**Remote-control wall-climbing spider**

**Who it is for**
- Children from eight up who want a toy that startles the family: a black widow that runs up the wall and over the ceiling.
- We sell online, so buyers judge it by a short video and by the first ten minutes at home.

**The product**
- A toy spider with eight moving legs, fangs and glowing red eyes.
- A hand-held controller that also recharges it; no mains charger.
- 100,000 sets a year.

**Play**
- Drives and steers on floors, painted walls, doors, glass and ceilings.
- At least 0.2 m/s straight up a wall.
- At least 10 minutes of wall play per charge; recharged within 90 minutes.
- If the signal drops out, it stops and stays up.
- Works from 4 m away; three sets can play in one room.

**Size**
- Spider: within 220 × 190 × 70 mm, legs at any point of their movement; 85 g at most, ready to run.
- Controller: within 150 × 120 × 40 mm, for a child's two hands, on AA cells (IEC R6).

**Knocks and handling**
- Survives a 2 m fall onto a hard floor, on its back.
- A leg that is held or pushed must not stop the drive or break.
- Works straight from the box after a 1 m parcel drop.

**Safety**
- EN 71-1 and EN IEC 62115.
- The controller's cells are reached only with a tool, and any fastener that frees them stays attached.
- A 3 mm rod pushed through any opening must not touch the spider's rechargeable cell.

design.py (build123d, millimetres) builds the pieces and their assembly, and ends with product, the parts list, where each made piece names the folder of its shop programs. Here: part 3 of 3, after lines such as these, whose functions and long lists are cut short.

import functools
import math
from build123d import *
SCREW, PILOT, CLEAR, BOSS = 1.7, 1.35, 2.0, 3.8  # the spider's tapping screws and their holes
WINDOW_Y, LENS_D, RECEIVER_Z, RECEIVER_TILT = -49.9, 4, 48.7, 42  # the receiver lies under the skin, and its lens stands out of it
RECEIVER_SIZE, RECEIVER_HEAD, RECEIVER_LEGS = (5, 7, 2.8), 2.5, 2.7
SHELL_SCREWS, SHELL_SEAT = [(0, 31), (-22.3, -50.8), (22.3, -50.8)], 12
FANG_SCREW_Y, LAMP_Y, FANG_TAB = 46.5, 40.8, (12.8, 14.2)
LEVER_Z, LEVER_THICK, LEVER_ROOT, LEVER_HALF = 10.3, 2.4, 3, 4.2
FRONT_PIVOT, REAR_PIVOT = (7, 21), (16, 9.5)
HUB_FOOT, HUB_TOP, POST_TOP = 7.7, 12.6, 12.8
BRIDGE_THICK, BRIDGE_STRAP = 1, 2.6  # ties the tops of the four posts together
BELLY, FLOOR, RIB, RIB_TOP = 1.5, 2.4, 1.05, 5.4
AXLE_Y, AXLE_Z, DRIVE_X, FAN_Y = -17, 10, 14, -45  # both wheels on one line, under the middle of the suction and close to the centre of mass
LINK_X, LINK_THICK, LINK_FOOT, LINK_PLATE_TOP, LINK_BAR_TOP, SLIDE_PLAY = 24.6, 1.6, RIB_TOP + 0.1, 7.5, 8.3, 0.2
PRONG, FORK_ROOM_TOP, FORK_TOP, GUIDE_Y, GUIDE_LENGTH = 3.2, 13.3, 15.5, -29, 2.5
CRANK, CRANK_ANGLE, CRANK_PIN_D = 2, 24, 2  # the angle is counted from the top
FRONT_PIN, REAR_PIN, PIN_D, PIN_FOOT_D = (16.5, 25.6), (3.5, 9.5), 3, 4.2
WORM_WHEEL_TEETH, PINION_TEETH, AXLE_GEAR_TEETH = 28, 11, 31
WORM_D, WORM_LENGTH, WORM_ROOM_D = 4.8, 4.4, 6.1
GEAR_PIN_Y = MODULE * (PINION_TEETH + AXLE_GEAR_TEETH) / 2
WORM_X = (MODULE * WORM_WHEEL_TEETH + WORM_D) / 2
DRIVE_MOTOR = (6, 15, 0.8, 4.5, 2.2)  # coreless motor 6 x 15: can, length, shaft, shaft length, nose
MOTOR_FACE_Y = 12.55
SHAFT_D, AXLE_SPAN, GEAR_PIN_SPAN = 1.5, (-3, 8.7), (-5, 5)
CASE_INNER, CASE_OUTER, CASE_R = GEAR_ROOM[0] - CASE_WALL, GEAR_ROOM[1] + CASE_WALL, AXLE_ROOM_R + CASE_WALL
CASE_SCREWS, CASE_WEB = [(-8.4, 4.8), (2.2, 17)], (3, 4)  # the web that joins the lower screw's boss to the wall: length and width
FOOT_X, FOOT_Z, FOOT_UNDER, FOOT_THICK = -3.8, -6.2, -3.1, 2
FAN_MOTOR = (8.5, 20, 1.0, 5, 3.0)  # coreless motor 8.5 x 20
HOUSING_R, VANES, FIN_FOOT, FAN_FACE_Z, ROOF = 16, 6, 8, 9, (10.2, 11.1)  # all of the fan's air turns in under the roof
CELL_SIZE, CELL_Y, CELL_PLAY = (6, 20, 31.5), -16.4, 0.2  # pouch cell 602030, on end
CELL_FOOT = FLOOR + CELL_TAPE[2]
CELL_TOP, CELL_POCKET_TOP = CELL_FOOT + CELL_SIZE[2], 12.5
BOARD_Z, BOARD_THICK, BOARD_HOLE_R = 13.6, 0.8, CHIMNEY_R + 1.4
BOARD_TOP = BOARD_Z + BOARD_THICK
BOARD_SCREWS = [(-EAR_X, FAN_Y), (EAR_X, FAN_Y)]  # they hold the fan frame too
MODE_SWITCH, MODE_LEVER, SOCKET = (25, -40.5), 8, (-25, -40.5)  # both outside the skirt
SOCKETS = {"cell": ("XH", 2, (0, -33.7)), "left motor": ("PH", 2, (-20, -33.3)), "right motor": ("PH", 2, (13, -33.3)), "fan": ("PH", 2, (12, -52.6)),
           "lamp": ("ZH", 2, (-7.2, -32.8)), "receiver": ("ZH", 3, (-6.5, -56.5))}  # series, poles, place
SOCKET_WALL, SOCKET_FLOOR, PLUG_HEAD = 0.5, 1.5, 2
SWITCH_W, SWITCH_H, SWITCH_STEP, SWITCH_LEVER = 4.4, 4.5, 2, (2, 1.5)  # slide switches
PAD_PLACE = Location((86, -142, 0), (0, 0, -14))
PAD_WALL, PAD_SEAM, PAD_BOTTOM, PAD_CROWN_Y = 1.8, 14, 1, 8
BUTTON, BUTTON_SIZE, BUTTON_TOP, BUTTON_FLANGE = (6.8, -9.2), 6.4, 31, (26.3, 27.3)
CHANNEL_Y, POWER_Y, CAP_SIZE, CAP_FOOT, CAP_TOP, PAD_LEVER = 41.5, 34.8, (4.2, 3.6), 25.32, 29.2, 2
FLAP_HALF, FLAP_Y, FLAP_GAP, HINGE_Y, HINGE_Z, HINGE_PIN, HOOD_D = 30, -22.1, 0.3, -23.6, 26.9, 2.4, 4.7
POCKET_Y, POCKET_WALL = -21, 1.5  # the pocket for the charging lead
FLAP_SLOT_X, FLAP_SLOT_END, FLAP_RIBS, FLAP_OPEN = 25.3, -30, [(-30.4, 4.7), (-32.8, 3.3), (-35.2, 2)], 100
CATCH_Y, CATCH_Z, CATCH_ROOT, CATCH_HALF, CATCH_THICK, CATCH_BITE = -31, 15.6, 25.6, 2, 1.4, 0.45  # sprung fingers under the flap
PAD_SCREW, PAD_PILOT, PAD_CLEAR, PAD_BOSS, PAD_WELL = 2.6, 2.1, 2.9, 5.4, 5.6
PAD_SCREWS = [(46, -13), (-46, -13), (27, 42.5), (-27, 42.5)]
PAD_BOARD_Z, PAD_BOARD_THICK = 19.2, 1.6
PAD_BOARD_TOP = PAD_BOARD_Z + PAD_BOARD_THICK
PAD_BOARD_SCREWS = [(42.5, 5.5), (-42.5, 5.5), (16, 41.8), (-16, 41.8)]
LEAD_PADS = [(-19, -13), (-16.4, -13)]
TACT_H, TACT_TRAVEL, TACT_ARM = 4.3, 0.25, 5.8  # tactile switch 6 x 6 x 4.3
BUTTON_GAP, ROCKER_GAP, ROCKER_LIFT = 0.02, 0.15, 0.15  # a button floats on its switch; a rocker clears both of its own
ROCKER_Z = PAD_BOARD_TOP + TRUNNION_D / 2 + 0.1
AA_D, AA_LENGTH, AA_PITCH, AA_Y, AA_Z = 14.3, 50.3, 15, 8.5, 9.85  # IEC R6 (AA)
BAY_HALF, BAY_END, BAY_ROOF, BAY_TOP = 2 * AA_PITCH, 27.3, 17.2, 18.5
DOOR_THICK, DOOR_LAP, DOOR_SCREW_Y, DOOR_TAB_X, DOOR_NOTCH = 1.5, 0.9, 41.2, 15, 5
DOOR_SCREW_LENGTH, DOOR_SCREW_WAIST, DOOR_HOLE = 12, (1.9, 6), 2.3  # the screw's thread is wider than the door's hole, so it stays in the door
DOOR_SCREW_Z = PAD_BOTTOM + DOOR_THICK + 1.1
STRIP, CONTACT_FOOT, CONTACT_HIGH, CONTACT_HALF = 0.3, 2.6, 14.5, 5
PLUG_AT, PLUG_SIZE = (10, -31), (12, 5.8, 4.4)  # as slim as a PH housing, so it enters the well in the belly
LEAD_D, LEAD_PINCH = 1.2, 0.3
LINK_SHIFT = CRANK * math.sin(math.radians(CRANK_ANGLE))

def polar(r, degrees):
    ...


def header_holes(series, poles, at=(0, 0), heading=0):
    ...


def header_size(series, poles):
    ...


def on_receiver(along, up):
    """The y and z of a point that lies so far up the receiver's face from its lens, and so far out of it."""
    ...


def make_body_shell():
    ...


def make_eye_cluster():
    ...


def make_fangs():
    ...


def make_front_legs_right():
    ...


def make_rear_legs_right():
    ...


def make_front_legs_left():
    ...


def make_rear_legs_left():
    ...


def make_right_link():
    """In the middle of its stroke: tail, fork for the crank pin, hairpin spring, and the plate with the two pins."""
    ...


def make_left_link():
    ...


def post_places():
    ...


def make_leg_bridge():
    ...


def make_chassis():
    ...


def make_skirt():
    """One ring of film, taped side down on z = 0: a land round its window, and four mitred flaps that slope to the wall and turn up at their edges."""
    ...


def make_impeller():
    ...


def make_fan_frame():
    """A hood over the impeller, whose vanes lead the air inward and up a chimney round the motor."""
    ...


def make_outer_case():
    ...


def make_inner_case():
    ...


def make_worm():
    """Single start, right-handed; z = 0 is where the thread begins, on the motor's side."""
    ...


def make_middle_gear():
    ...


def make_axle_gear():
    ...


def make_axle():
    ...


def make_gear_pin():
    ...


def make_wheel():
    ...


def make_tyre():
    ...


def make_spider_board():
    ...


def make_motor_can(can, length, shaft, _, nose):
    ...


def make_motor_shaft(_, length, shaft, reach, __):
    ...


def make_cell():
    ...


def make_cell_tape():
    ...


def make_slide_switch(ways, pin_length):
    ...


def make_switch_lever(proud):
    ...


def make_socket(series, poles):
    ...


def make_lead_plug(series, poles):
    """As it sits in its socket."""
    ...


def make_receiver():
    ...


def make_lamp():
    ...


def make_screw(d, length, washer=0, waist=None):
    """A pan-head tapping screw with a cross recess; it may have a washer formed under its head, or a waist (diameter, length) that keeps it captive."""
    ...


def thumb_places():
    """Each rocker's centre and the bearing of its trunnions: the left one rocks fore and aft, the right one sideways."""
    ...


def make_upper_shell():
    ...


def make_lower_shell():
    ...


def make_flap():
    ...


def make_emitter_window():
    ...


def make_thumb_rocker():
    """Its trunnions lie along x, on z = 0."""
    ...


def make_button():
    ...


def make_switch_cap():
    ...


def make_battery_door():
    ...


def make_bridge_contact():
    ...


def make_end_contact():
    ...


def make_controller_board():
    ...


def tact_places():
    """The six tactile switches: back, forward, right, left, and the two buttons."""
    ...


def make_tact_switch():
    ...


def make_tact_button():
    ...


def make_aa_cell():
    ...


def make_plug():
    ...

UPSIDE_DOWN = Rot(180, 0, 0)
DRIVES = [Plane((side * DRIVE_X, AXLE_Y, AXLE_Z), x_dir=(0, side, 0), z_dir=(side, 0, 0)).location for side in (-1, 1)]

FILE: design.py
DRIVE_MOTOR_PLACE = Location((WORM_X, MOTOR_FACE_Y, 0), (90, 0, 0))
FAN_MOTOR_PLACE = Pos(0, FAN_Y, FAN_FACE_Z) * UPSIDE_DOWN
SOCKET_PLACES = {name: Pos(*at, BOARD_TOP) for name, (_, _, at) in SOCKETS.items()}
MOTORS = ("left motor", "right motor", "fan")


def swing(pivot, pin, side):
    dx, dy = pin[0] - pivot[0], pin[1] - pivot[1]
    angle = math.degrees(math.atan((dy - side * LINK_SHIFT) / dx) - math.atan(dy / dx))
    return Pos(side * pivot[0], pivot[1]) * Rot(0, 0, side * angle) * Pos(-side * pivot[0], -pivot[1])


def contact_place(x, end):
    """A battery contact against the bay's near (-1) or far (1) end."""
    return PAD_PLACE * Plane((x, AA_Y + end * BAY_END, CONTACT_FOOT), x_dir=(end, 0, 0), z_dir=(0, -end, 0)).location


def point(place, *p):
    return tuple(round(v, 3) for v in (place * Pos(*p)).position)


def way(place, *d):
    return tuple(round(v, 6) for v in (place * Pos(*d)).position - place.position)


if __name__ == "__main__":
    screw, case_screw, washer_screw, pad_screw = make_screw(SCREW, 6), make_screw(SCREW, 7), make_screw(SCREW, 5, 5.2), make_screw(PAD_SCREW, 8)
    motor_socket, motor_plug, bridge_contact, end_contact = make_socket("PH", 2), make_lead_plug("PH", 2), make_bridge_contact(), make_end_contact()
    inner_case, outer_case, worm, middle_gear, axle_gear = make_inner_case(), make_outer_case(), make_worm(), make_middle_gear(), make_axle_gear()
    axle, gear_pin, wheel, tyre = make_axle(), make_gear_pin(), make_wheel(), make_tyre()
    drive_motor, drive_shaft = make_motor_can(*DRIVE_MOTOR), make_motor_shaft(*DRIVE_MOTOR)
    rocker, button, cap, tact, tact_button, aa_cell = make_thumb_rocker(), make_button(), make_switch_cap(), make_tact_switch(), make_tact_button(), make_aa_cell()
    crank, mode_switch = Rot(0, 0, CRANK_ANGLE), Pos(*MODE_SWITCH, BOARD_Z) * Rot(0, 0, 90) * UPSIDE_DOWN
    assembly = Compound(children=[
        Location() * make_chassis(),  # Chassis-1
        Location() * make_body_shell(),  # Body shell-1
        Location() * make_eye_cluster(),  # Eye cluster-1
        Pos(0, WINDOW_Y, RECEIVER_Z) * Rot(RECEIVER_TILT, 0, 0) * make_receiver(),  # Infrared receiver-1
        Location() * make_fangs(),  # Fangs-1
        Pos(0, LAMP_Y, FANG_TAB[0] - 1) * make_lamp(),  # Eye lamp-1
        swing(FRONT_PIVOT, FRONT_PIN, -1) * make_front_legs_left(),  # Front legs left-1
        swing(FRONT_PIVOT, FRONT_PIN, 1) * make_front_legs_right(),  # Front legs right-1
        swing(REAR_PIVOT, REAR_PIN, -1) * make_rear_legs_left(),  # Rear legs left-1
        swing(REAR_PIVOT, REAR_PIN, 1) * make_rear_legs_right(),  # Rear legs right-1
        Location() * make_leg_bridge(),  # Leg bridge-1
        *[Pos(x, y, POST_TOP + BRIDGE_THICK) * washer_screw for x, y in post_places()],  # Pivot screw
        Pos(0, LINK_SHIFT) * make_left_link(),  # Left link-1
        Pos(0, -LINK_SHIFT) * make_right_link(),  # Right link-1
        Pos(0, AXLE_Y, BELLY) * UPSIDE_DOWN * make_skirt(),  # Skirt-1
        *[drive * inner_case for drive in DRIVES],  # Inner case
        *[drive * outer_case for drive in DRIVES],  # Outer case
        *[drive * DRIVE_MOTOR_PLACE * drive_motor for drive in DRIVES],  # Drive motor
        *[drive * DRIVE_MOTOR_PLACE * drive_shaft for drive in DRIVES],  # Drive motor shaft
        *[drive * Location((WORM_X, GEAR_PIN_Y + WORM_LENGTH / 2, 0), (90, 0, 180)) * worm for drive in DRIVES],  # Worm

        *[drive * Pos(0, GEAR_PIN_Y) * middle_gear for drive in DRIVES],  # Middle gear
        *[drive * Pos(0, GEAR_PIN_Y, GEAR_PIN_SPAN[0]) * gear_pin for drive in DRIVES],  # Gear pin
        *[drive * Rot(0, 0, 180) * axle_gear for drive in DRIVES],  # Axle gear
        *[drive * axle for drive in DRIVES],  # Axle
        *[drive * crank * wheel for drive in DRIVES],  # Wheel
        *[drive * tyre for drive in DRIVES],  # Tyre
        *[drive * Pos(x, y, CASE_INNER) * UPSIDE_DOWN * case_screw for drive in DRIVES for x, y in CASE_SCREWS],  # Case screw
        Pos(0, FAN_Y) * make_fan_frame(),  # Fan frame-1
        FAN_MOTOR_PLACE * make_motor_can(*FAN_MOTOR),  # Fan motor-1
        FAN_MOTOR_PLACE * make_motor_shaft(*FAN_MOTOR),  # Fan motor shaft-1
        Pos(0, FAN_Y) * make_impeller(),  # Impeller-1
        Pos(0, CELL_Y, FLOOR) * make_cell_tape(),  # Cell tape-1
        Pos(0, CELL_Y, CELL_FOOT) * make_cell(),  # Lithium cell-1
        Pos(0, 0, BOARD_Z) * make_spider_board(),  # Spider board-1
        mode_switch * make_slide_switch(3, 2.5),  # Mode switch-1
        mode_switch * make_switch_lever(MODE_LEVER),  # Mode lever-1
        Pos(*SOCKET, BOARD_Z) * Rot(0, 0, 90) * UPSIDE_DOWN * make_socket("PH", 2),  # Charging socket-1
        *[SOCKET_PLACES[name] * motor_socket for name in MOTORS],  # Motor socket
        *[SOCKET_PLACES[name] * motor_plug for name in MOTORS],  # Motor plug
        SOCKET_PLACES["cell"] * make_socket("XH", 2),  # Cell socket-1
        SOCKET_PLACES["cell"] * make_lead_plug("XH", 2),  # Cell plug-1
        SOCKET_PLACES["lamp"] * make_socket("ZH", 2),  # Lamp socket-1
        SOCKET_PLACES["lamp"] * make_lead_plug("ZH", 2),  # Lamp plug-1
        SOCKET_PLACES["receiver"] * make_socket("ZH", 3),  # Receiver socket-1
        SOCKET_PLACES["receiver"] * make_lead_plug("ZH", 3),  # Receiver plug-1
        *[Pos(*point(drive, FOOT_X, FOOT_UNDER + FOOT_THICK, FOOT_Z)) * screw for drive in DRIVES],  # Screw
        *[Pos(x, y, BOARD_TOP) * screw for x, y in BOARD_SCREWS],  # Screw
        Pos(0, FANG_SCREW_Y, FANG_TAB[1]) * screw,  # Screw
        *[Pos(x, y, SHELL_SEAT - 1.2) * UPSIDE_DOWN * screw for x, y in SHELL_SCREWS],  # Screw
        PAD_PLACE * make_lower_shell(),  # Lower shell-1
        PAD_PLACE * make_upper_shell(),  # Upper shell-1
        PAD_PLACE * make_flap(),  # Flap-1
        PAD_PLACE * make_emitter_window(),  # Emitter window-1
        PAD_PLACE * make_battery_door(),  # Battery door-1
        PAD_PLACE * Pos(0, 0, PAD_BOARD_Z) * make_controller_board(),  # Controller board-1
        *[PAD_PLACE * place * Pos(0, 0, ROCKER_Z) * rocker for place in thumb_places()],  # Thumb rocker
        *[PAD_PLACE * Pos(side * BUTTON[0], BUTTON[1]) * button for side in (-1, 1)],  # Button
        *[PAD_PLACE * place * tact for place in tact_places()],  # Tact switch
        *[PAD_PLACE * place * tact_button for place in tact_places()],  # Tact button
        PAD_PLACE * Pos(0, CHANNEL_Y, PAD_BOARD_TOP) * make_slide_switch(3, 2.2),  # Channel switch-1
        PAD_PLACE * Pos(0, CHANNEL_Y, PAD_BOARD_TOP) * make_switch_lever(PAD_LEVER),  # Channel lever-1
        PAD_PLACE * Pos(0, POWER_Y, PAD_BOARD_TOP) * make_slide_switch(2, 2.2),  # Power switch-1
        PAD_PLACE * Pos(SWITCH_STEP / 2, POWER_Y, PAD_BOARD_TOP) * make_switch_lever(PAD_LEVER),  # Power lever-1
        *[PAD_PLACE * Pos(x, y) * cap for x, y in ((0, CHANNEL_Y), (SWITCH_STEP / 2, POWER_Y))],  # Switch cap
        *[contact_place(x, end) * bridge_contact for x, end in ((-AA_PITCH, -1), (AA_PITCH, -1), (0, 1))],  # Bridge contact
        *[contact_place(side * 1.5 * AA_PITCH, 1) * end_contact for side in (-1, 1)],  # End contact
        *[PAD_PLACE * Pos((k - 1.5) * AA_PITCH, AA_Y, AA_Z) * Rot(90 if k % 2 else -90, 0, 0) * Pos(0, 0, -AA_LENGTH / 2) * aa_cell for k in range(4)],  # AA cell
        PAD_PLACE * Pos(*PLUG_AT, PAD_BOTTOM + PAD_WALL) * make_plug(),  # Charging plug-1
        *[PAD_PLACE * Pos(x, y, PAD_BOARD_TOP) * pad_screw for x, y in PAD_BOARD_SCREWS],  # Controller screw
        *[PAD_PLACE * Pos(x, y, PAD_SEAM - 2.8) * UPSIDE_DOWN * pad_screw for x, y in PAD_SCREWS],  # Controller screw
        PAD_PLACE * Pos(0, DOOR_SCREW_Y, DOOR_SCREW_Z) * UPSIDE_DOWN * make_screw(PAD_SCREW, DOOR_SCREW_LENGTH, waist=DOOR_SCREW_WAIST),  # Door screw-1
    ])

    def made(folder, material, finish, **more):
        return {"folder": folder, "material": material, "finish": finish, **more}

    def bought(name, material, finish, grams, **more):
        return {"bought": name, "material": material, "finish": finish, "grams": grams, **more}

    def copies(name, first, last=None):
        return [f"{name}-{k}" for k in range(first, (last or first) + 1)]

    def hinge(name, at, axis, **more):
        return {"name": name, "type": "hinge", "on": "frame", "moves": name, "at": at, "axis": axis, **more}

    def slide(name, at, axis, **more):
        return {"name": name, "type": "slide", "on": "frame", "moves": name, "at": at, "axis": axis, **more}

    def wire(colour, *stations, d=0.8):
        """A lead through points, each with its direction."""
        return {"d": d, "finish": f"{colour} plastic", "through": [["frame", at, heading] for at, heading in stations]}

    def put(names, source=None, travel=30, **more):
        return {"put": names if isinstance(names, list) else [names], **({"from": source, "travel": travel} if source else {}), **more}

    UP, DOWN, FORE, AFT = (0, 0, 1), (0, 0, -1), (0, 1, 0), (0, -1, 0)
    BLACK, CHARCOAL, WHITE = "#1c1c1d plastic", "#3b414a plastic", "white plastic"
    SIDES = [("left", 1, -1, DRIVES[0]), ("right", 2, 1, DRIVES[1])]
    KEYS = ["back key", "forward key", "right key", "left key", "left button key", "right button key"]
    KEY_PRESSERS = ["Thumb rocker-1", "Thumb rocker-1", "Thumb rocker-2", "Thumb rocker-2", "Button-1", "Button-2"]
    ROCK = round(math.degrees((TACT_TRAVEL + ROCKER_GAP) / TACT_ARM), 1)
    CATCH_BEND = round(math.degrees((CATCH_BITE + 0.1) / (CATCH_ROOT - CATCH_Z)), 1)
    CATCHES_IN = {"left catch": CATCH_BEND, "right catch": CATCH_BEND}
    DRIVE_MOTOR_NAME, FAN_MOTOR_NAME = "coreless motor 6 x 15, shaft 0.8, 3.7 V, 50000 rpm", "coreless motor 8.5 x 20, shaft 1, 3.7 V, 46000 rpm"
    MODE_NAME, CHANNEL_NAME = (f"three-way slide switch 12.6 x 4.4, 0.1 A, lever {lever} long, legs cropped" for lever in (MODE_LEVER, PAD_LEVER))
    POWER_NAME, TACT_NAME = "two-way slide switch 8.6 x 4.4, 0.1 A, lever 2 long, legs cropped", "tactile switch 6 x 6 x 4.3, surface mount, 1.6 N"
    CONTROLLER = ["Lower shell-1", "Upper shell-1", "Flap-1", "Emitter window-1", "Battery door-1", "Controller board-1", *copies("Thumb rocker", 1, 2), *copies("Button", 1, 2),
                  *copies("Tact switch", 1, 6), *copies("Tact button", 1, 6), "Channel switch-1", "Channel lever-1", "Power switch-1", "Power lever-1", *copies("Switch cap", 1, 2),
                  *copies("Bridge contact", 1, 3), *copies("End contact", 1, 2), *copies("AA cell", 1, 4), "Charging plug-1", *copies("Controller screw", 1, 8), "Door screw-1"]
    CONNECTORS = [*((f"Motor socket-{n}", f"Motor plug-{n}") for n in (1, 2, 3)), *((f"{name} socket-1", f"{name} plug-1") for name in ("Cell", "Lamp", "Receiver"))]

    def drive_steps(side, n, sign):
        """One wheel drive, built aside on its inner case."""
        out, inward = (sign, 0, 0), (-sign, 0, 0)
        return [{"group": f"{side} motor", "steps": [put([f"Drive motor-{n}", f"Drive motor shaft-{n}"]), put(f"Worm-{n}", DOWN, 8)]},
                {"group": f"{side} axle", "steps": [put(f"Axle gear-{n}"), put(f"Axle-{n}", out, 15)]},
                {"group": f"{side} wheel", "steps": [put(f"Wheel-{n}"), put(f"Tyre-{n}", inward, 8)]},
                {"group": f"{side} drive", "steps": [put(f"Inner case-{n}"), put(f"Gear pin-{n}", out, 12), put(f"@{side} motor", out, 12), put(f"Middle gear-{n}", out, 12),
                                                     put(f"@{side} axle", out, 15), put(f"Outer case-{n}", out, 15), put(copies("Case screw", 2 * n - 1, 2 * n), inward, 10),
                                                     put(f"@{side} wheel", out, 10)]}]

    def to_plug(name, k):
        series, poles, at = SOCKETS[name]
        return (*header_holes(series, poles, at)[k][:2], BOARD_TOP + header_size(series, poles)[2] + PLUG_HEAD), DOWN

    def in_pad(at, heading):
        return point(PAD_PLACE, *at), way(PAD_PLACE, *heading)

    motor_top, fan_top = AXLE_Z + MOTOR_FACE_Y + DRIVE_MOTOR[1] - 0.4, FAN_FACE_Z + FAN_MOTOR[1] - 0.4
    receiver_end = on_receiver(RECEIVER_HEAD - RECEIVER_SIZE[1] - RECEIVER_LEGS, -1.8)

    product = {
        "name": "Wall-climbing toy spider with infrared controller",
        "yearly": 100000,
        "pieces": {
            "Chassis": made("chassis", "ABS", BLACK),
            "Body shell": made("body_shell", "PP", BLACK),
            "Eye cluster": made("eye_cluster", "acrylic", "#d01020 plastic"),
            "Fangs": made("fangs", "PC", "#cfe0c8 plastic"),
            "Front legs left": made("front_legs_left", "PP", BLACK),
            "Front legs right": made("front_legs_right", "PP", BLACK),
            "Rear legs left": made("rear_legs_left", "PP", BLACK),
            "Rear legs right": made("rear_legs_right", "PP", BLACK),
            "Left link": made("left_link", "acetal (POM)", BLACK),
            "Right link": made("right_link", "acetal (POM)", BLACK),
            "Leg bridge": made("leg_bridge", "ABS", BLACK),
            "Skirt": made("skirt", "PET", BLACK, flexible=True),
            "Inner case": made("inner_case", "PA6", "grey plastic"),
            "Outer case": made("outer_case", "PA6", "grey plastic"),
            "Worm": made("worm", "acetal (POM)", WHITE),
            "Middle gear": made("middle_gear", "PA6", WHITE),
            "Axle gear": made("axle_gear", "acetal (POM)", WHITE),
            "Axle": made("axle", "stainless steel 304", "steel"),
            "Wheel": made("wheel", "acetal (POM)", BLACK),
            "Tyre": made("tyre", "rubber NR", "black rubber"),
            "Fan frame": made("fan_frame", "ABS", BLACK),
            "Impeller": made("impeller", "PA6", WHITE),
            "Spider board": made("spider_board", "FR4", "green"),
            "Lower shell": made("lower_shell", "ABS", CHARCOAL),
            "Upper shell": made("upper_shell", "ABS", CHARCOAL),
            "Flap": made("flap", "ABS", CHARCOAL),
            "Emitter window": made("emitter_window", "PC", "#e0203c plastic"),
            "Battery door": made("battery_door", "ABS", CHARCOAL),
            "Thumb rocker": made("thumb_rocker", "ABS", "#ee1c30 plastic"),
            "Button": made("button", "ABS", CHARCOAL),
            "Switch cap": made("switch_cap", "ABS", CHARCOAL),
            "Bridge contact": made("bridge_contact", "stainless spring steel 301", "nickel", flexible=True),
            "End contact": made("end_contact", "stainless spring steel 301", "nickel", flexible=True),
            "Controller board": made("controller_board", "FR4", "green"),
            "Drive motor": bought(DRIVE_MOTOR_NAME, "steel, nickel plated", "nickel", 1.6),
            "Drive motor shaft": bought(DRIVE_MOTOR_NAME, "stainless steel", "steel", 0.09),
            "Fan motor": bought(FAN_MOTOR_NAME, "steel, nickel plated", "nickel", 5.47),
            "Fan motor shaft": bought(FAN_MOTOR_NAME, "stainless steel", "steel", 0.18),
            # A high-rate cell; its thermistor sits on its own protection board, so it has two leads.
            "Lithium cell": bought("lithium polymer pouch cell 602030, 3.7 V, 300 mAh, 20 C, charged at up to 2 C, with protection board and thermistor", "foil pouch, lithium polymer", "silver foil", 7.7),
            "Cell tape": bought("double-sided acrylic foam tape pad 5 x 19 x 0.8", "foam", "grey rubber", 0.06),
            "Infrared receiver": bought("infrared receiver module 38 kHz, 2.7 to 5.5 V, with daylight filter", "epoxy", "#2a1216 plastic", 0.3),
            "Eye lamp": bought("LED 3 mm red, 10 mA", "epoxy", "red plastic", 0.1),
            "Mode switch": bought(MODE_NAME, "zinc steel", "zinc steel", 0.46),
            "Mode lever": bought(MODE_NAME, "pom", "black plastic", 0.04),
            "Charging socket": bought("PH header, 2 poles, 2 mm pitch, 2 A", "pa6", WHITE, 0.12),
            "Motor socket": bought("PH header, 2 poles, 2 mm pitch, 2 A", "pa6", WHITE, 0.12),
            "Motor plug": bought("PH housing with crimp contacts, 2 poles, 2 A", "pa6", WHITE, 0.09),
            "Cell socket": bought("XH header, 2 poles, 2.5 mm pitch, 3 A", "pa6", WHITE, 0.24),
            "Cell plug": bought("XH housing with crimp contacts, 2 poles, 3 A", "pa6", WHITE, 0.18),
            "Lamp socket": bought("ZH header, 2 poles, 1.5 mm pitch, 1 A", "pa6", WHITE, 0.06),
            "Lamp plug": bought("ZH housing with crimp contacts, 2 poles, 1 A", "pa6", WHITE, 0.05),
            "Receiver socket": bought("ZH header, 3 poles, 1.5 mm pitch, 1 A", "pa6", WHITE, 0.08),
            "Receiver plug": bought("ZH housing with crimp contacts, 3 poles, 1 A", "pa6", WHITE, 0.07),
            "Channel switch": bought(CHANNEL_NAME, "zinc steel", "zinc steel", 0.46),
            "Channel lever": bought(CHANNEL_NAME, "pom", "black plastic", 0.03),
            "Power switch": bought(POWER_NAME, "zinc steel", "zinc steel", 0.37),
            "Power lever": bought(POWER_NAME, "pom", "black plastic", 0.03),
            "Tact switch": bought(TACT_NAME, "pa6", "black plastic", 0.25),
            "Tact button": bought(TACT_NAME, "pom", "grey plastic", 0.03),
            "Charging plug": bought("PH plug, 2 poles, 2 A, moulded on its lead", "pvc", "black plastic", 0.7),
            "AA cell": {"bought": "CELL AA", "grams": 23},
            "Gear pin": {"bought": "ISO2338 1.5x10"},
            "Screw": {"bought": "TAPPING 1.7x6"},
            "Case screw": {"bought": "TAPPING 1.7x7"},
            "Controller screw": {"bought": "TAPPING 2.6x8"},
            "Pivot screw": bought("washer-head tapping screw 1.7 x 5, washer 5.2", "steel", "zinc steel", 0.2,
                                  threads=[{"male": True, "d": SCREW, "pitch": -0.64, "from": [0, 0, 0], "to": [0, 0, -5]}]),
            "Door screw": bought("captive tapping screw 2.6 x 12, waisted to 1.9 over 6", "steel", "zinc steel", 0.5,
                                 threads=[{"male": True, "d": PAD_SCREW, "pitch": -1.17, "from": [0, 0, -DOOR_SCREW_WAIST[1]], "to": [0, 0, -DOOR_SCREW_LENGTH]}]),
        },
        "bodies": {
            "frame": ["Chassis-1"],
            "fan": ["Impeller-1", "Fan motor shaft-1"],
            **{name: parts for side, n, _, _ in SIDES for name, parts in (
                (f"{side} wheel", [f"Axle-{n}", f"Axle gear-{n}", f"Wheel-{n}", f"Tyre-{n}"]),
                (f"{side} middle gear", [f"Middle gear-{n}"]),
                (f"{side} motor", [f"Drive motor shaft-{n}", f"Worm-{n}"]),
                (f"{side} link", [f"{side.title()} link-1"]),
                (f"{side} front legs", [f"Front legs {side}-1"]),
                (f"{side} rear legs", [f"Rear legs {side}-1"]))},
            "mode": ["Mode lever-1"],
            "flap": ["Flap-1"],
            "drive rocker": ["Thumb rocker-1"],
            "steer rocker": ["Thumb rocker-2"],
            "left button": ["Button-1"],
            "right button": ["Button-2"],
            "channel": ["Channel lever-1", "Switch cap-1"],
            "power": ["Power lever-1", "Switch cap-2"],
            **{key: [f"Tact button-{k + 1}"] for k, key in enumerate(KEYS)},
        },
        "joins": [
            ["Skirt-1", "Chassis-1", "glue"],  # by its adhesive backing
            *[[name, "Body shell-1", "press"] for name in ("Eye cluster-1", "Infrared receiver-1")],
            ["Eye lamp-1", "Fangs-1", "glue"],
            *[["Cell tape-1", name, "glue"] for name in ("Lithium cell-1", "Chassis-1")],  # by its own acrylic adhesive
            ["Fan motor-1", "Fan frame-1", "press"],
            ["Impeller-1", "Fan motor shaft-1", "press"],
            *[[name, "Spider board-1", "solder"] for name in ("Mode switch-1", "Charging socket-1", *(socket for socket, _ in CONNECTORS))],
            *[[plug, socket, "press"] for socket, plug in CONNECTORS],  # by the grip of their contacts
            *[[f"{a}-{n}", f"{b}-{n}", "press"] for n in (1, 2) for a, b in (
                ("Worm", "Drive motor shaft"), ("Gear pin", "Inner case"), ("Axle gear", "Axle"), ("Wheel", "Axle"), ("Tyre", "Wheel"))],
            *[[f"Drive motor-{n}", f"{half} case-{n}", "press"] for n in (1, 2) for half in ("Inner", "Outer")],  # pinched between their ribs by the case screws
            *[[name, "Controller board-1", "solder"] for name in (*copies("Tact switch", 1, 6), "Channel switch-1", "Power switch-1", *copies("End contact", 1, 2))],
            ["Switch cap-1", "Channel lever-1", "press"],
            ["Switch cap-2", "Power lever-1", "press"],
            *[[name, "Lower shell-1", "press"] for name in copies("Bridge contact", 1, 3)],  # held by their barbs
            ["Charging plug-1", "Lower shell-1", "press"],
        ],
        "joints": [
            hinge("fan", (0, FAN_Y, FAN_FACE_Z), UP),
            *[joint for side, n, sign, drive in SIDES for joint in (
                hinge(f"{side} wheel", point(drive, 0, 0, 0), (-1, 0, 0)),
                hinge(f"{side} middle gear", point(drive, 0, GEAR_PIN_Y, 0), (-1, 0, 0)),
                hinge(f"{side} motor", point(drive, WORM_X, MOTOR_FACE_Y, 0), UP),
                slide(f"{side} link", (sign * LINK_X, GUIDE_Y, LINK_FOOT + 1), FORE),
                hinge(f"{side} front legs", (sign * FRONT_PIVOT[0], FRONT_PIVOT[1], LEVER_Z), UP),
                hinge(f"{side} rear legs", (sign * REAR_PIVOT[0], REAR_PIVOT[1], LEVER_Z), UP))],
            slide("mode", (*MODE_SWITCH, BOARD_Z - SWITCH_H), FORE, range=[-SWITCH_STEP, SWITCH_STEP]),
            hinge("flap", point(PAD_PLACE, 0, HINGE_Y, HINGE_Z), way(PAD_PLACE, -1, 0, 0), range=[0, FLAP_OPEN], holds_by=["Flap-1", "Upper shell-1"], after=CATCHES_IN),
            # A rocker's range ends at the click of a switch; its play lets a thumb tip it a little further
            *[hinge(name, point(PAD_PLACE * place, 0, 0, ROCKER_Z), way(PAD_PLACE * place, -1, 0, 0), range=[-ROCK, ROCK])
              for name, place in zip(("drive rocker", "steer rocker"), thumb_places())],
            *[slide(name, point(PAD_PLACE, side * BUTTON[0], BUTTON[1], BUTTON_TOP), DOWN, range=[0, TACT_TRAVEL + BUTTON_GAP]) for name, side in (("left button", -1), ("right button", 1))],
            slide("channel", point(PAD_PLACE, 0, CHANNEL_Y, CAP_FOOT), way(PAD_PLACE, 1, 0, 0), range=[-SWITCH_STEP, SWITCH_STEP]),
            slide("power", point(PAD_PLACE, 0, POWER_Y, CAP_FOOT), way(PAD_PLACE, 1, 0, 0), range=[-SWITCH_STEP, 0]),
            *[slide(key, point(PAD_PLACE * place, 0, 0, TACT_H), DOWN, range=[0, TACT_TRAVEL]) for key, place in zip(KEYS, tact_places())],
        ],
        "loops": [loop for side, n, sign, drive in SIDES for loop in (
            {"type": "slot", "between": [f"{side} link", f"{side} wheel"], "at": point(drive * crank, 0, CRANK, LINK_X - DRIVE_X), "axis": (1, 0, 0), "along": UP},
            *[{"type": "slot", "between": [f"{side} {end} legs", f"{side} link"], "at": (sign * pin[0], pin[1] - sign * LINK_SHIFT, LEVER_Z), "axis": UP,
               "along": tuple(Vector(sign * (pin[0] - pivot[0]), pin[1] - sign * LINK_SHIFT - pivot[1]).normalized())}
              for end, pivot, pin in (("front", FRONT_PIVOT, FRONT_PIN), ("rear", REAR_PIVOT, REAR_PIN))])],
        "couples": [couple for side, n, sign, _ in SIDES for couple in (
            {"follows": f"{side} middle gear", "drive": f"{side} wheel", "ratio": -AXLE_GEAR_TEETH / PINION_TEETH, "between": [f"Middle gear-{n}", f"Axle gear-{n}"]},
            {"follows": f"{side} motor", "drive": f"{side} middle gear", "ratio": sign * WORM_WHEEL_TEETH, "between": [f"Worm-{n}", f"Middle gear-{n}"]})],
        "followers": [{"joint": key, "between": [f"Tact button-{k + 1}", presser], "toward": -1} for k, (key, presser) in enumerate(zip(KEYS, KEY_PRESSERS))],
        "limbs": [{"name": f"{side} catch", "of": "Flap-1", "range": [0, CATCH_BEND], "at": point(PAD_PLACE, sign * (FLAP_HALF - CATCH_THICK / 2), CATCH_Y, CATCH_ROOT),
                   "axis": way(PAD_PLACE, 0, sign, 0), "box": [[sign * FLAP_HALF - 1.5, CATCH_Y - CATCH_HALF - 0.2, PAD_SEAM], [sign * FLAP_HALF + 1.5, CATCH_Y + CATCH_HALF + 0.2, CATCH_ROOT - 1.5]]}
                  for side, _, sign, _ in SIDES],
        "rolls": {"along": FORE, "wheels": [["left wheel", "Tyre-1"], ["right wheel", "Tyre-2"]]},
        # Fan: 32000 rpm give about 850 Pa; over the 28 cm2 that the skirt makes use of that is 2.4 N, of which a skid takes 0.3 N at most.
        # Wheels: 0.3 mN m at the motor (0.85 stalled) through 79 to 1 at 27 %, greased; climbing takes 5.3 mN m. Worm and collars lock, so they need no brake.
        "drives": [
            {"joint": "fan", "by": ["Fan motor-1", "Fan motor shaft-1"], "rated": 0.0012, "peak": 0.004, "speed": 192000},
            *[{"joint": f"{side} wheel", "by": [f"Drive motor-{n}", f"Drive motor shaft-{n}"], "rated": 0.0064, "peak": 0.018, "speed": 1540} for side, n, _, _ in SIDES],
        ],
        # Spider, VBAT: lithium cell, 3.7 V, 6 A at most, 2.4 A in use, to the board by the cell's pair and plug; the charging socket lies on it.
        # Spider, VM: VBAT through Q1 and Q3 (4 A each), which the belly switch turns on; off cuts every drive.
        #   fan motor, 0.8 A on a wall and 1.6 A in free air: a 1.75 A polyfuse, Q2 and Q4 with D1, by the fan pair and plug.
        #   wheel motors, 0.4 A each (1.2 A stalled): the bridges U2 and U3 and a 0.5 A polyfuse each, by their pairs and plugs.
        #   infrared receiver, 1 mA: filtered VM, ground and an input of U1, by three cores with a loop of slack for lifting the shell.
        #   eye lamp, 8 mA: an output of U1 through its resistor, by the lamp pair; U1 reads VBAT and flashes the lamp from 0.03 Ah left.
        # Controller: four AA cells, 6 V, through the end contacts, a 0.75 A fuse, a diode and Q2, which the power switch turns on;
        #   3.3 V for the encoder; 4.2 V, 0.36 A from the charger by the twin lead.
        "cables": [
            *[cable for k, colour in enumerate(("blue", "red")) for cable in (
                wire(colour, ((-DRIVE_X - 1.2 + 2.4 * k, AXLE_Y - WORM_X, motor_top), UP), ((-18 + 2 * k, -29.5, motor_top + 4.5), (-0.5, -1, 0)),
                     ((-21 + 2 * k, -33.3, 33), DOWN), to_plug("left motor", k)),
                wire(colour, ((DRIVE_X - 1.2 + 2.4 * k, AXLE_Y + WORM_X, motor_top), UP), ((12.4 + 2.2 * k, -14, motor_top + 5), AFT),
                     ((12 + 2 * k, -30, 35), (0, -1, -1.2)), to_plug("right motor", k)),
                wire(colour, ((-1.2 + 2.4 * k, FAN_Y, fan_top), UP), ((5 + 2 * k, -48.8, fan_top + 4.5), (1, -0.7, 0)), to_plug("fan", k)))],
            *[wire(colour, ((side * 0.8, CELL_Y - 8, CELL_TOP), UP), ((side, -29, CELL_TOP + 4), AFT), ((side * 1.25, -33.7, 31), DOWN), to_plug("cell", k), d=1.1)
              for k, (colour, side) in enumerate((("black", -1), ("red", 1)))],
            *[wire(colour, ((1.9 * side, *receiver_end), (0, *polar(-1, RECEIVER_TILT))), ((4 + 1.2 * side, -55 + side, 37), (1, 0.5, 0)), ((14 - side, -40, 42), FORE),
                   ((0, -24 - side, 48), (-1, 0, 0)), ((side - 12, -41, 41), (0, -1, -0.6)), ((-7 + 1.5 * side, -55, 29), (0.1, -0.4, -1)), to_plug("receiver", k))
              for k, (colour, side) in enumerate((("yellow", -1), ("black", 0), ("red", 1)))],
            *[wire(colour, ((x, LAMP_Y, FANG_TAB[0] - 5), DOWN), ((x - 3, 39.5 - k * 1.4, 4.4), (-1, -0.6, 0)), ((-6.8 + 1.2 * k, 35.5, 10), (0, -0.4, 1)),
                   ((-6.8 + 1.2 * k, 26, 19), AFT), ((-7 + 1.2 * k, -26, 27), AFT), to_plug("lamp", k)) for k, (colour, x) in enumerate((("black", -1.25), ("red", 1.25)))],
            *[wire("black", in_pad((x, y, PAD_BOARD_TOP), UP), in_pad((x + 0.6 - 1.2 * k, y - 2.6, PAD_BOARD_TOP + 2.6), (0, -1, -0.2)),
                   in_pad((x + 0.6 - 1.2 * k, POCKET_Y + 0.7, BAY_TOP + (LEAD_D - LEAD_PINCH) / 2), AFT), in_pad((-22 + 1.3 * k, -30, 15), (0, -1, -0.4)), in_pad((-5, -39 + 1.3 * k, 13), (1, 0, 0)),
                   in_pad((23 - 1.3 * k, -32, 13), FORE), in_pad((0, -25 - 1.3 * k, 11), (-1, 0, 0)), in_pad((-15 + 1.3 * k, -30, 7), AFT),
                   in_pad((PLUG_AT[0] - PLUG_SIZE[0] / 2, PLUG_AT[1] - 0.7 + 1.4 * k, PAD_BOTTOM + PAD_WALL + PLUG_SIZE[2] / 2), (1, 0, 0)), d=LEAD_D) for k, (x, y) in enumerate(LEAD_PADS)],
        ],
        "order": [
            put("Chassis-1"),
            put("Skirt-1", DOWN, 10),
            *[step for side, n, sign, _ in SIDES for step in (*drive_steps(side, n, sign), put(f"@{side} drive", UP, 30))],
            put(copies("Screw", 1, 2), UP, 40),
            put(["Left link-1", "Right link-1"], UP, 45),
            put(["Front legs left-1", "Front legs right-1", "Rear legs left-1", "Rear legs right-1"], UP, 45),
            put("Leg bridge-1", UP, 20), put(copies("Pivot screw", 1, 4), UP, 30),
            {"group": "fan unit", "steps": [put("Fan frame-1"), put(["Fan motor-1", "Fan motor shaft-1"], UP, 20), put("Impeller-1", DOWN, 10)]},
            put("@fan unit", UP, 45),
            {"group": "mouth", "steps": [put("Fangs-1"), put("Eye lamp-1", DOWN, 10)]},
            put("@mouth", UP, 20), put("Screw-5", UP, 20),
            {"group": "electronics", "steps": [put("Spider board-1"), put(["Mode switch-1", "Mode lever-1"], DOWN, 10), put("Charging socket-1", DOWN, 10),
                                               put([socket for socket, _ in CONNECTORS], UP, 10)]},
            put("@electronics", UP, 45), put(copies("Screw", 3, 4), UP, 40),
            {"group": "cell", "steps": [put("Lithium cell-1"), put("Cell tape-1", DOWN, 10)]},
            put("@cell", UP, 40),
            {"group": "back", "steps": [put("Body shell-1"), put("Eye cluster-1", DOWN, 25), put("Infrared receiver-1", DOWN, 45)]},
            put([plug for _, plug in CONNECTORS], UP, 20),
            put("@back", UP, 50), put(copies("Screw", 6, 8), DOWN, 20),
            {"group": "keyboard", "steps": [put("Controller board-1"), *[put([f"Tact switch-{k}", f"Tact button-{k}"], UP, 10) for k in range(1, 7)],
                                            put(["Channel switch-1", "Channel lever-1"], UP, 10), put(["Power switch-1", "Power lever-1"], UP, 10), put(copies("Switch cap", 1, 2), UP, 10)]},
            {"group": "base", "steps": [put("Lower shell-1"), put("@keyboard", UP, 20), put(copies("Controller screw", 1, 4), UP, 20), put(copies("End contact", 1, 2), DOWN, 25),
                                        put(copies("Bridge contact", 1, 3), DOWN, 20), put("Charging plug-1", UP, 30)]},
            # The upper shell lies face down in a nest: each loose piece drops into its own hole, fork or saddle, and the base, all of it fixed, shuts them in.
            {"group": "controller", "steps": [
                put("Upper shell-1"), put("Emitter window-1", DOWN, 20), put(copies("Thumb rocker", 1, 2), DOWN, 25), put(copies("Button", 1, 2), DOWN, 20),
                put("Flap-1", DOWN, 25), put("@base", DOWN, 30), put(copies("Controller screw", 5, 8), DOWN, 25),
                put(copies("AA cell", 1, 4), DOWN, 25),
                put("Battery door-1", DOWN, 15, turn={"at": point(PAD_PLACE, 0, POCKET_Y, PAD_BOTTOM), "axis": way(PAD_PLACE, -1, 0, 0), "angle": 32}),
                put("Door screw-1", DOWN, 15)]},
            put("@controller", UP, 60),
        ],
        "beside": CONTROLLER,
        "show": [
            {"move": {"mode": SWITCH_STEP}, "seconds": 0.3},
            {"move": {"fan": 1440, "drive rocker": ROCK}, "seconds": 0.7, "steady": True},
            {"move": {"fan": 5760, "roll": 190}, "seconds": 3, "steady": True},
            {"move": {"fan": 6480, "drive rocker": -ROCK}, "seconds": 0.5, "steady": True},
            {"move": {"fan": 9360, "roll": 0}, "seconds": 2, "steady": True},
            {"move": {"drive rocker": 0, "mode": -SWITCH_STEP, **CATCHES_IN}, "seconds": 0.3},
            {"move": {"flap": FLAP_OPEN}, "seconds": 0.8},
        ],
        "spec": {"grams": 74, "volts": 3.7},
    }
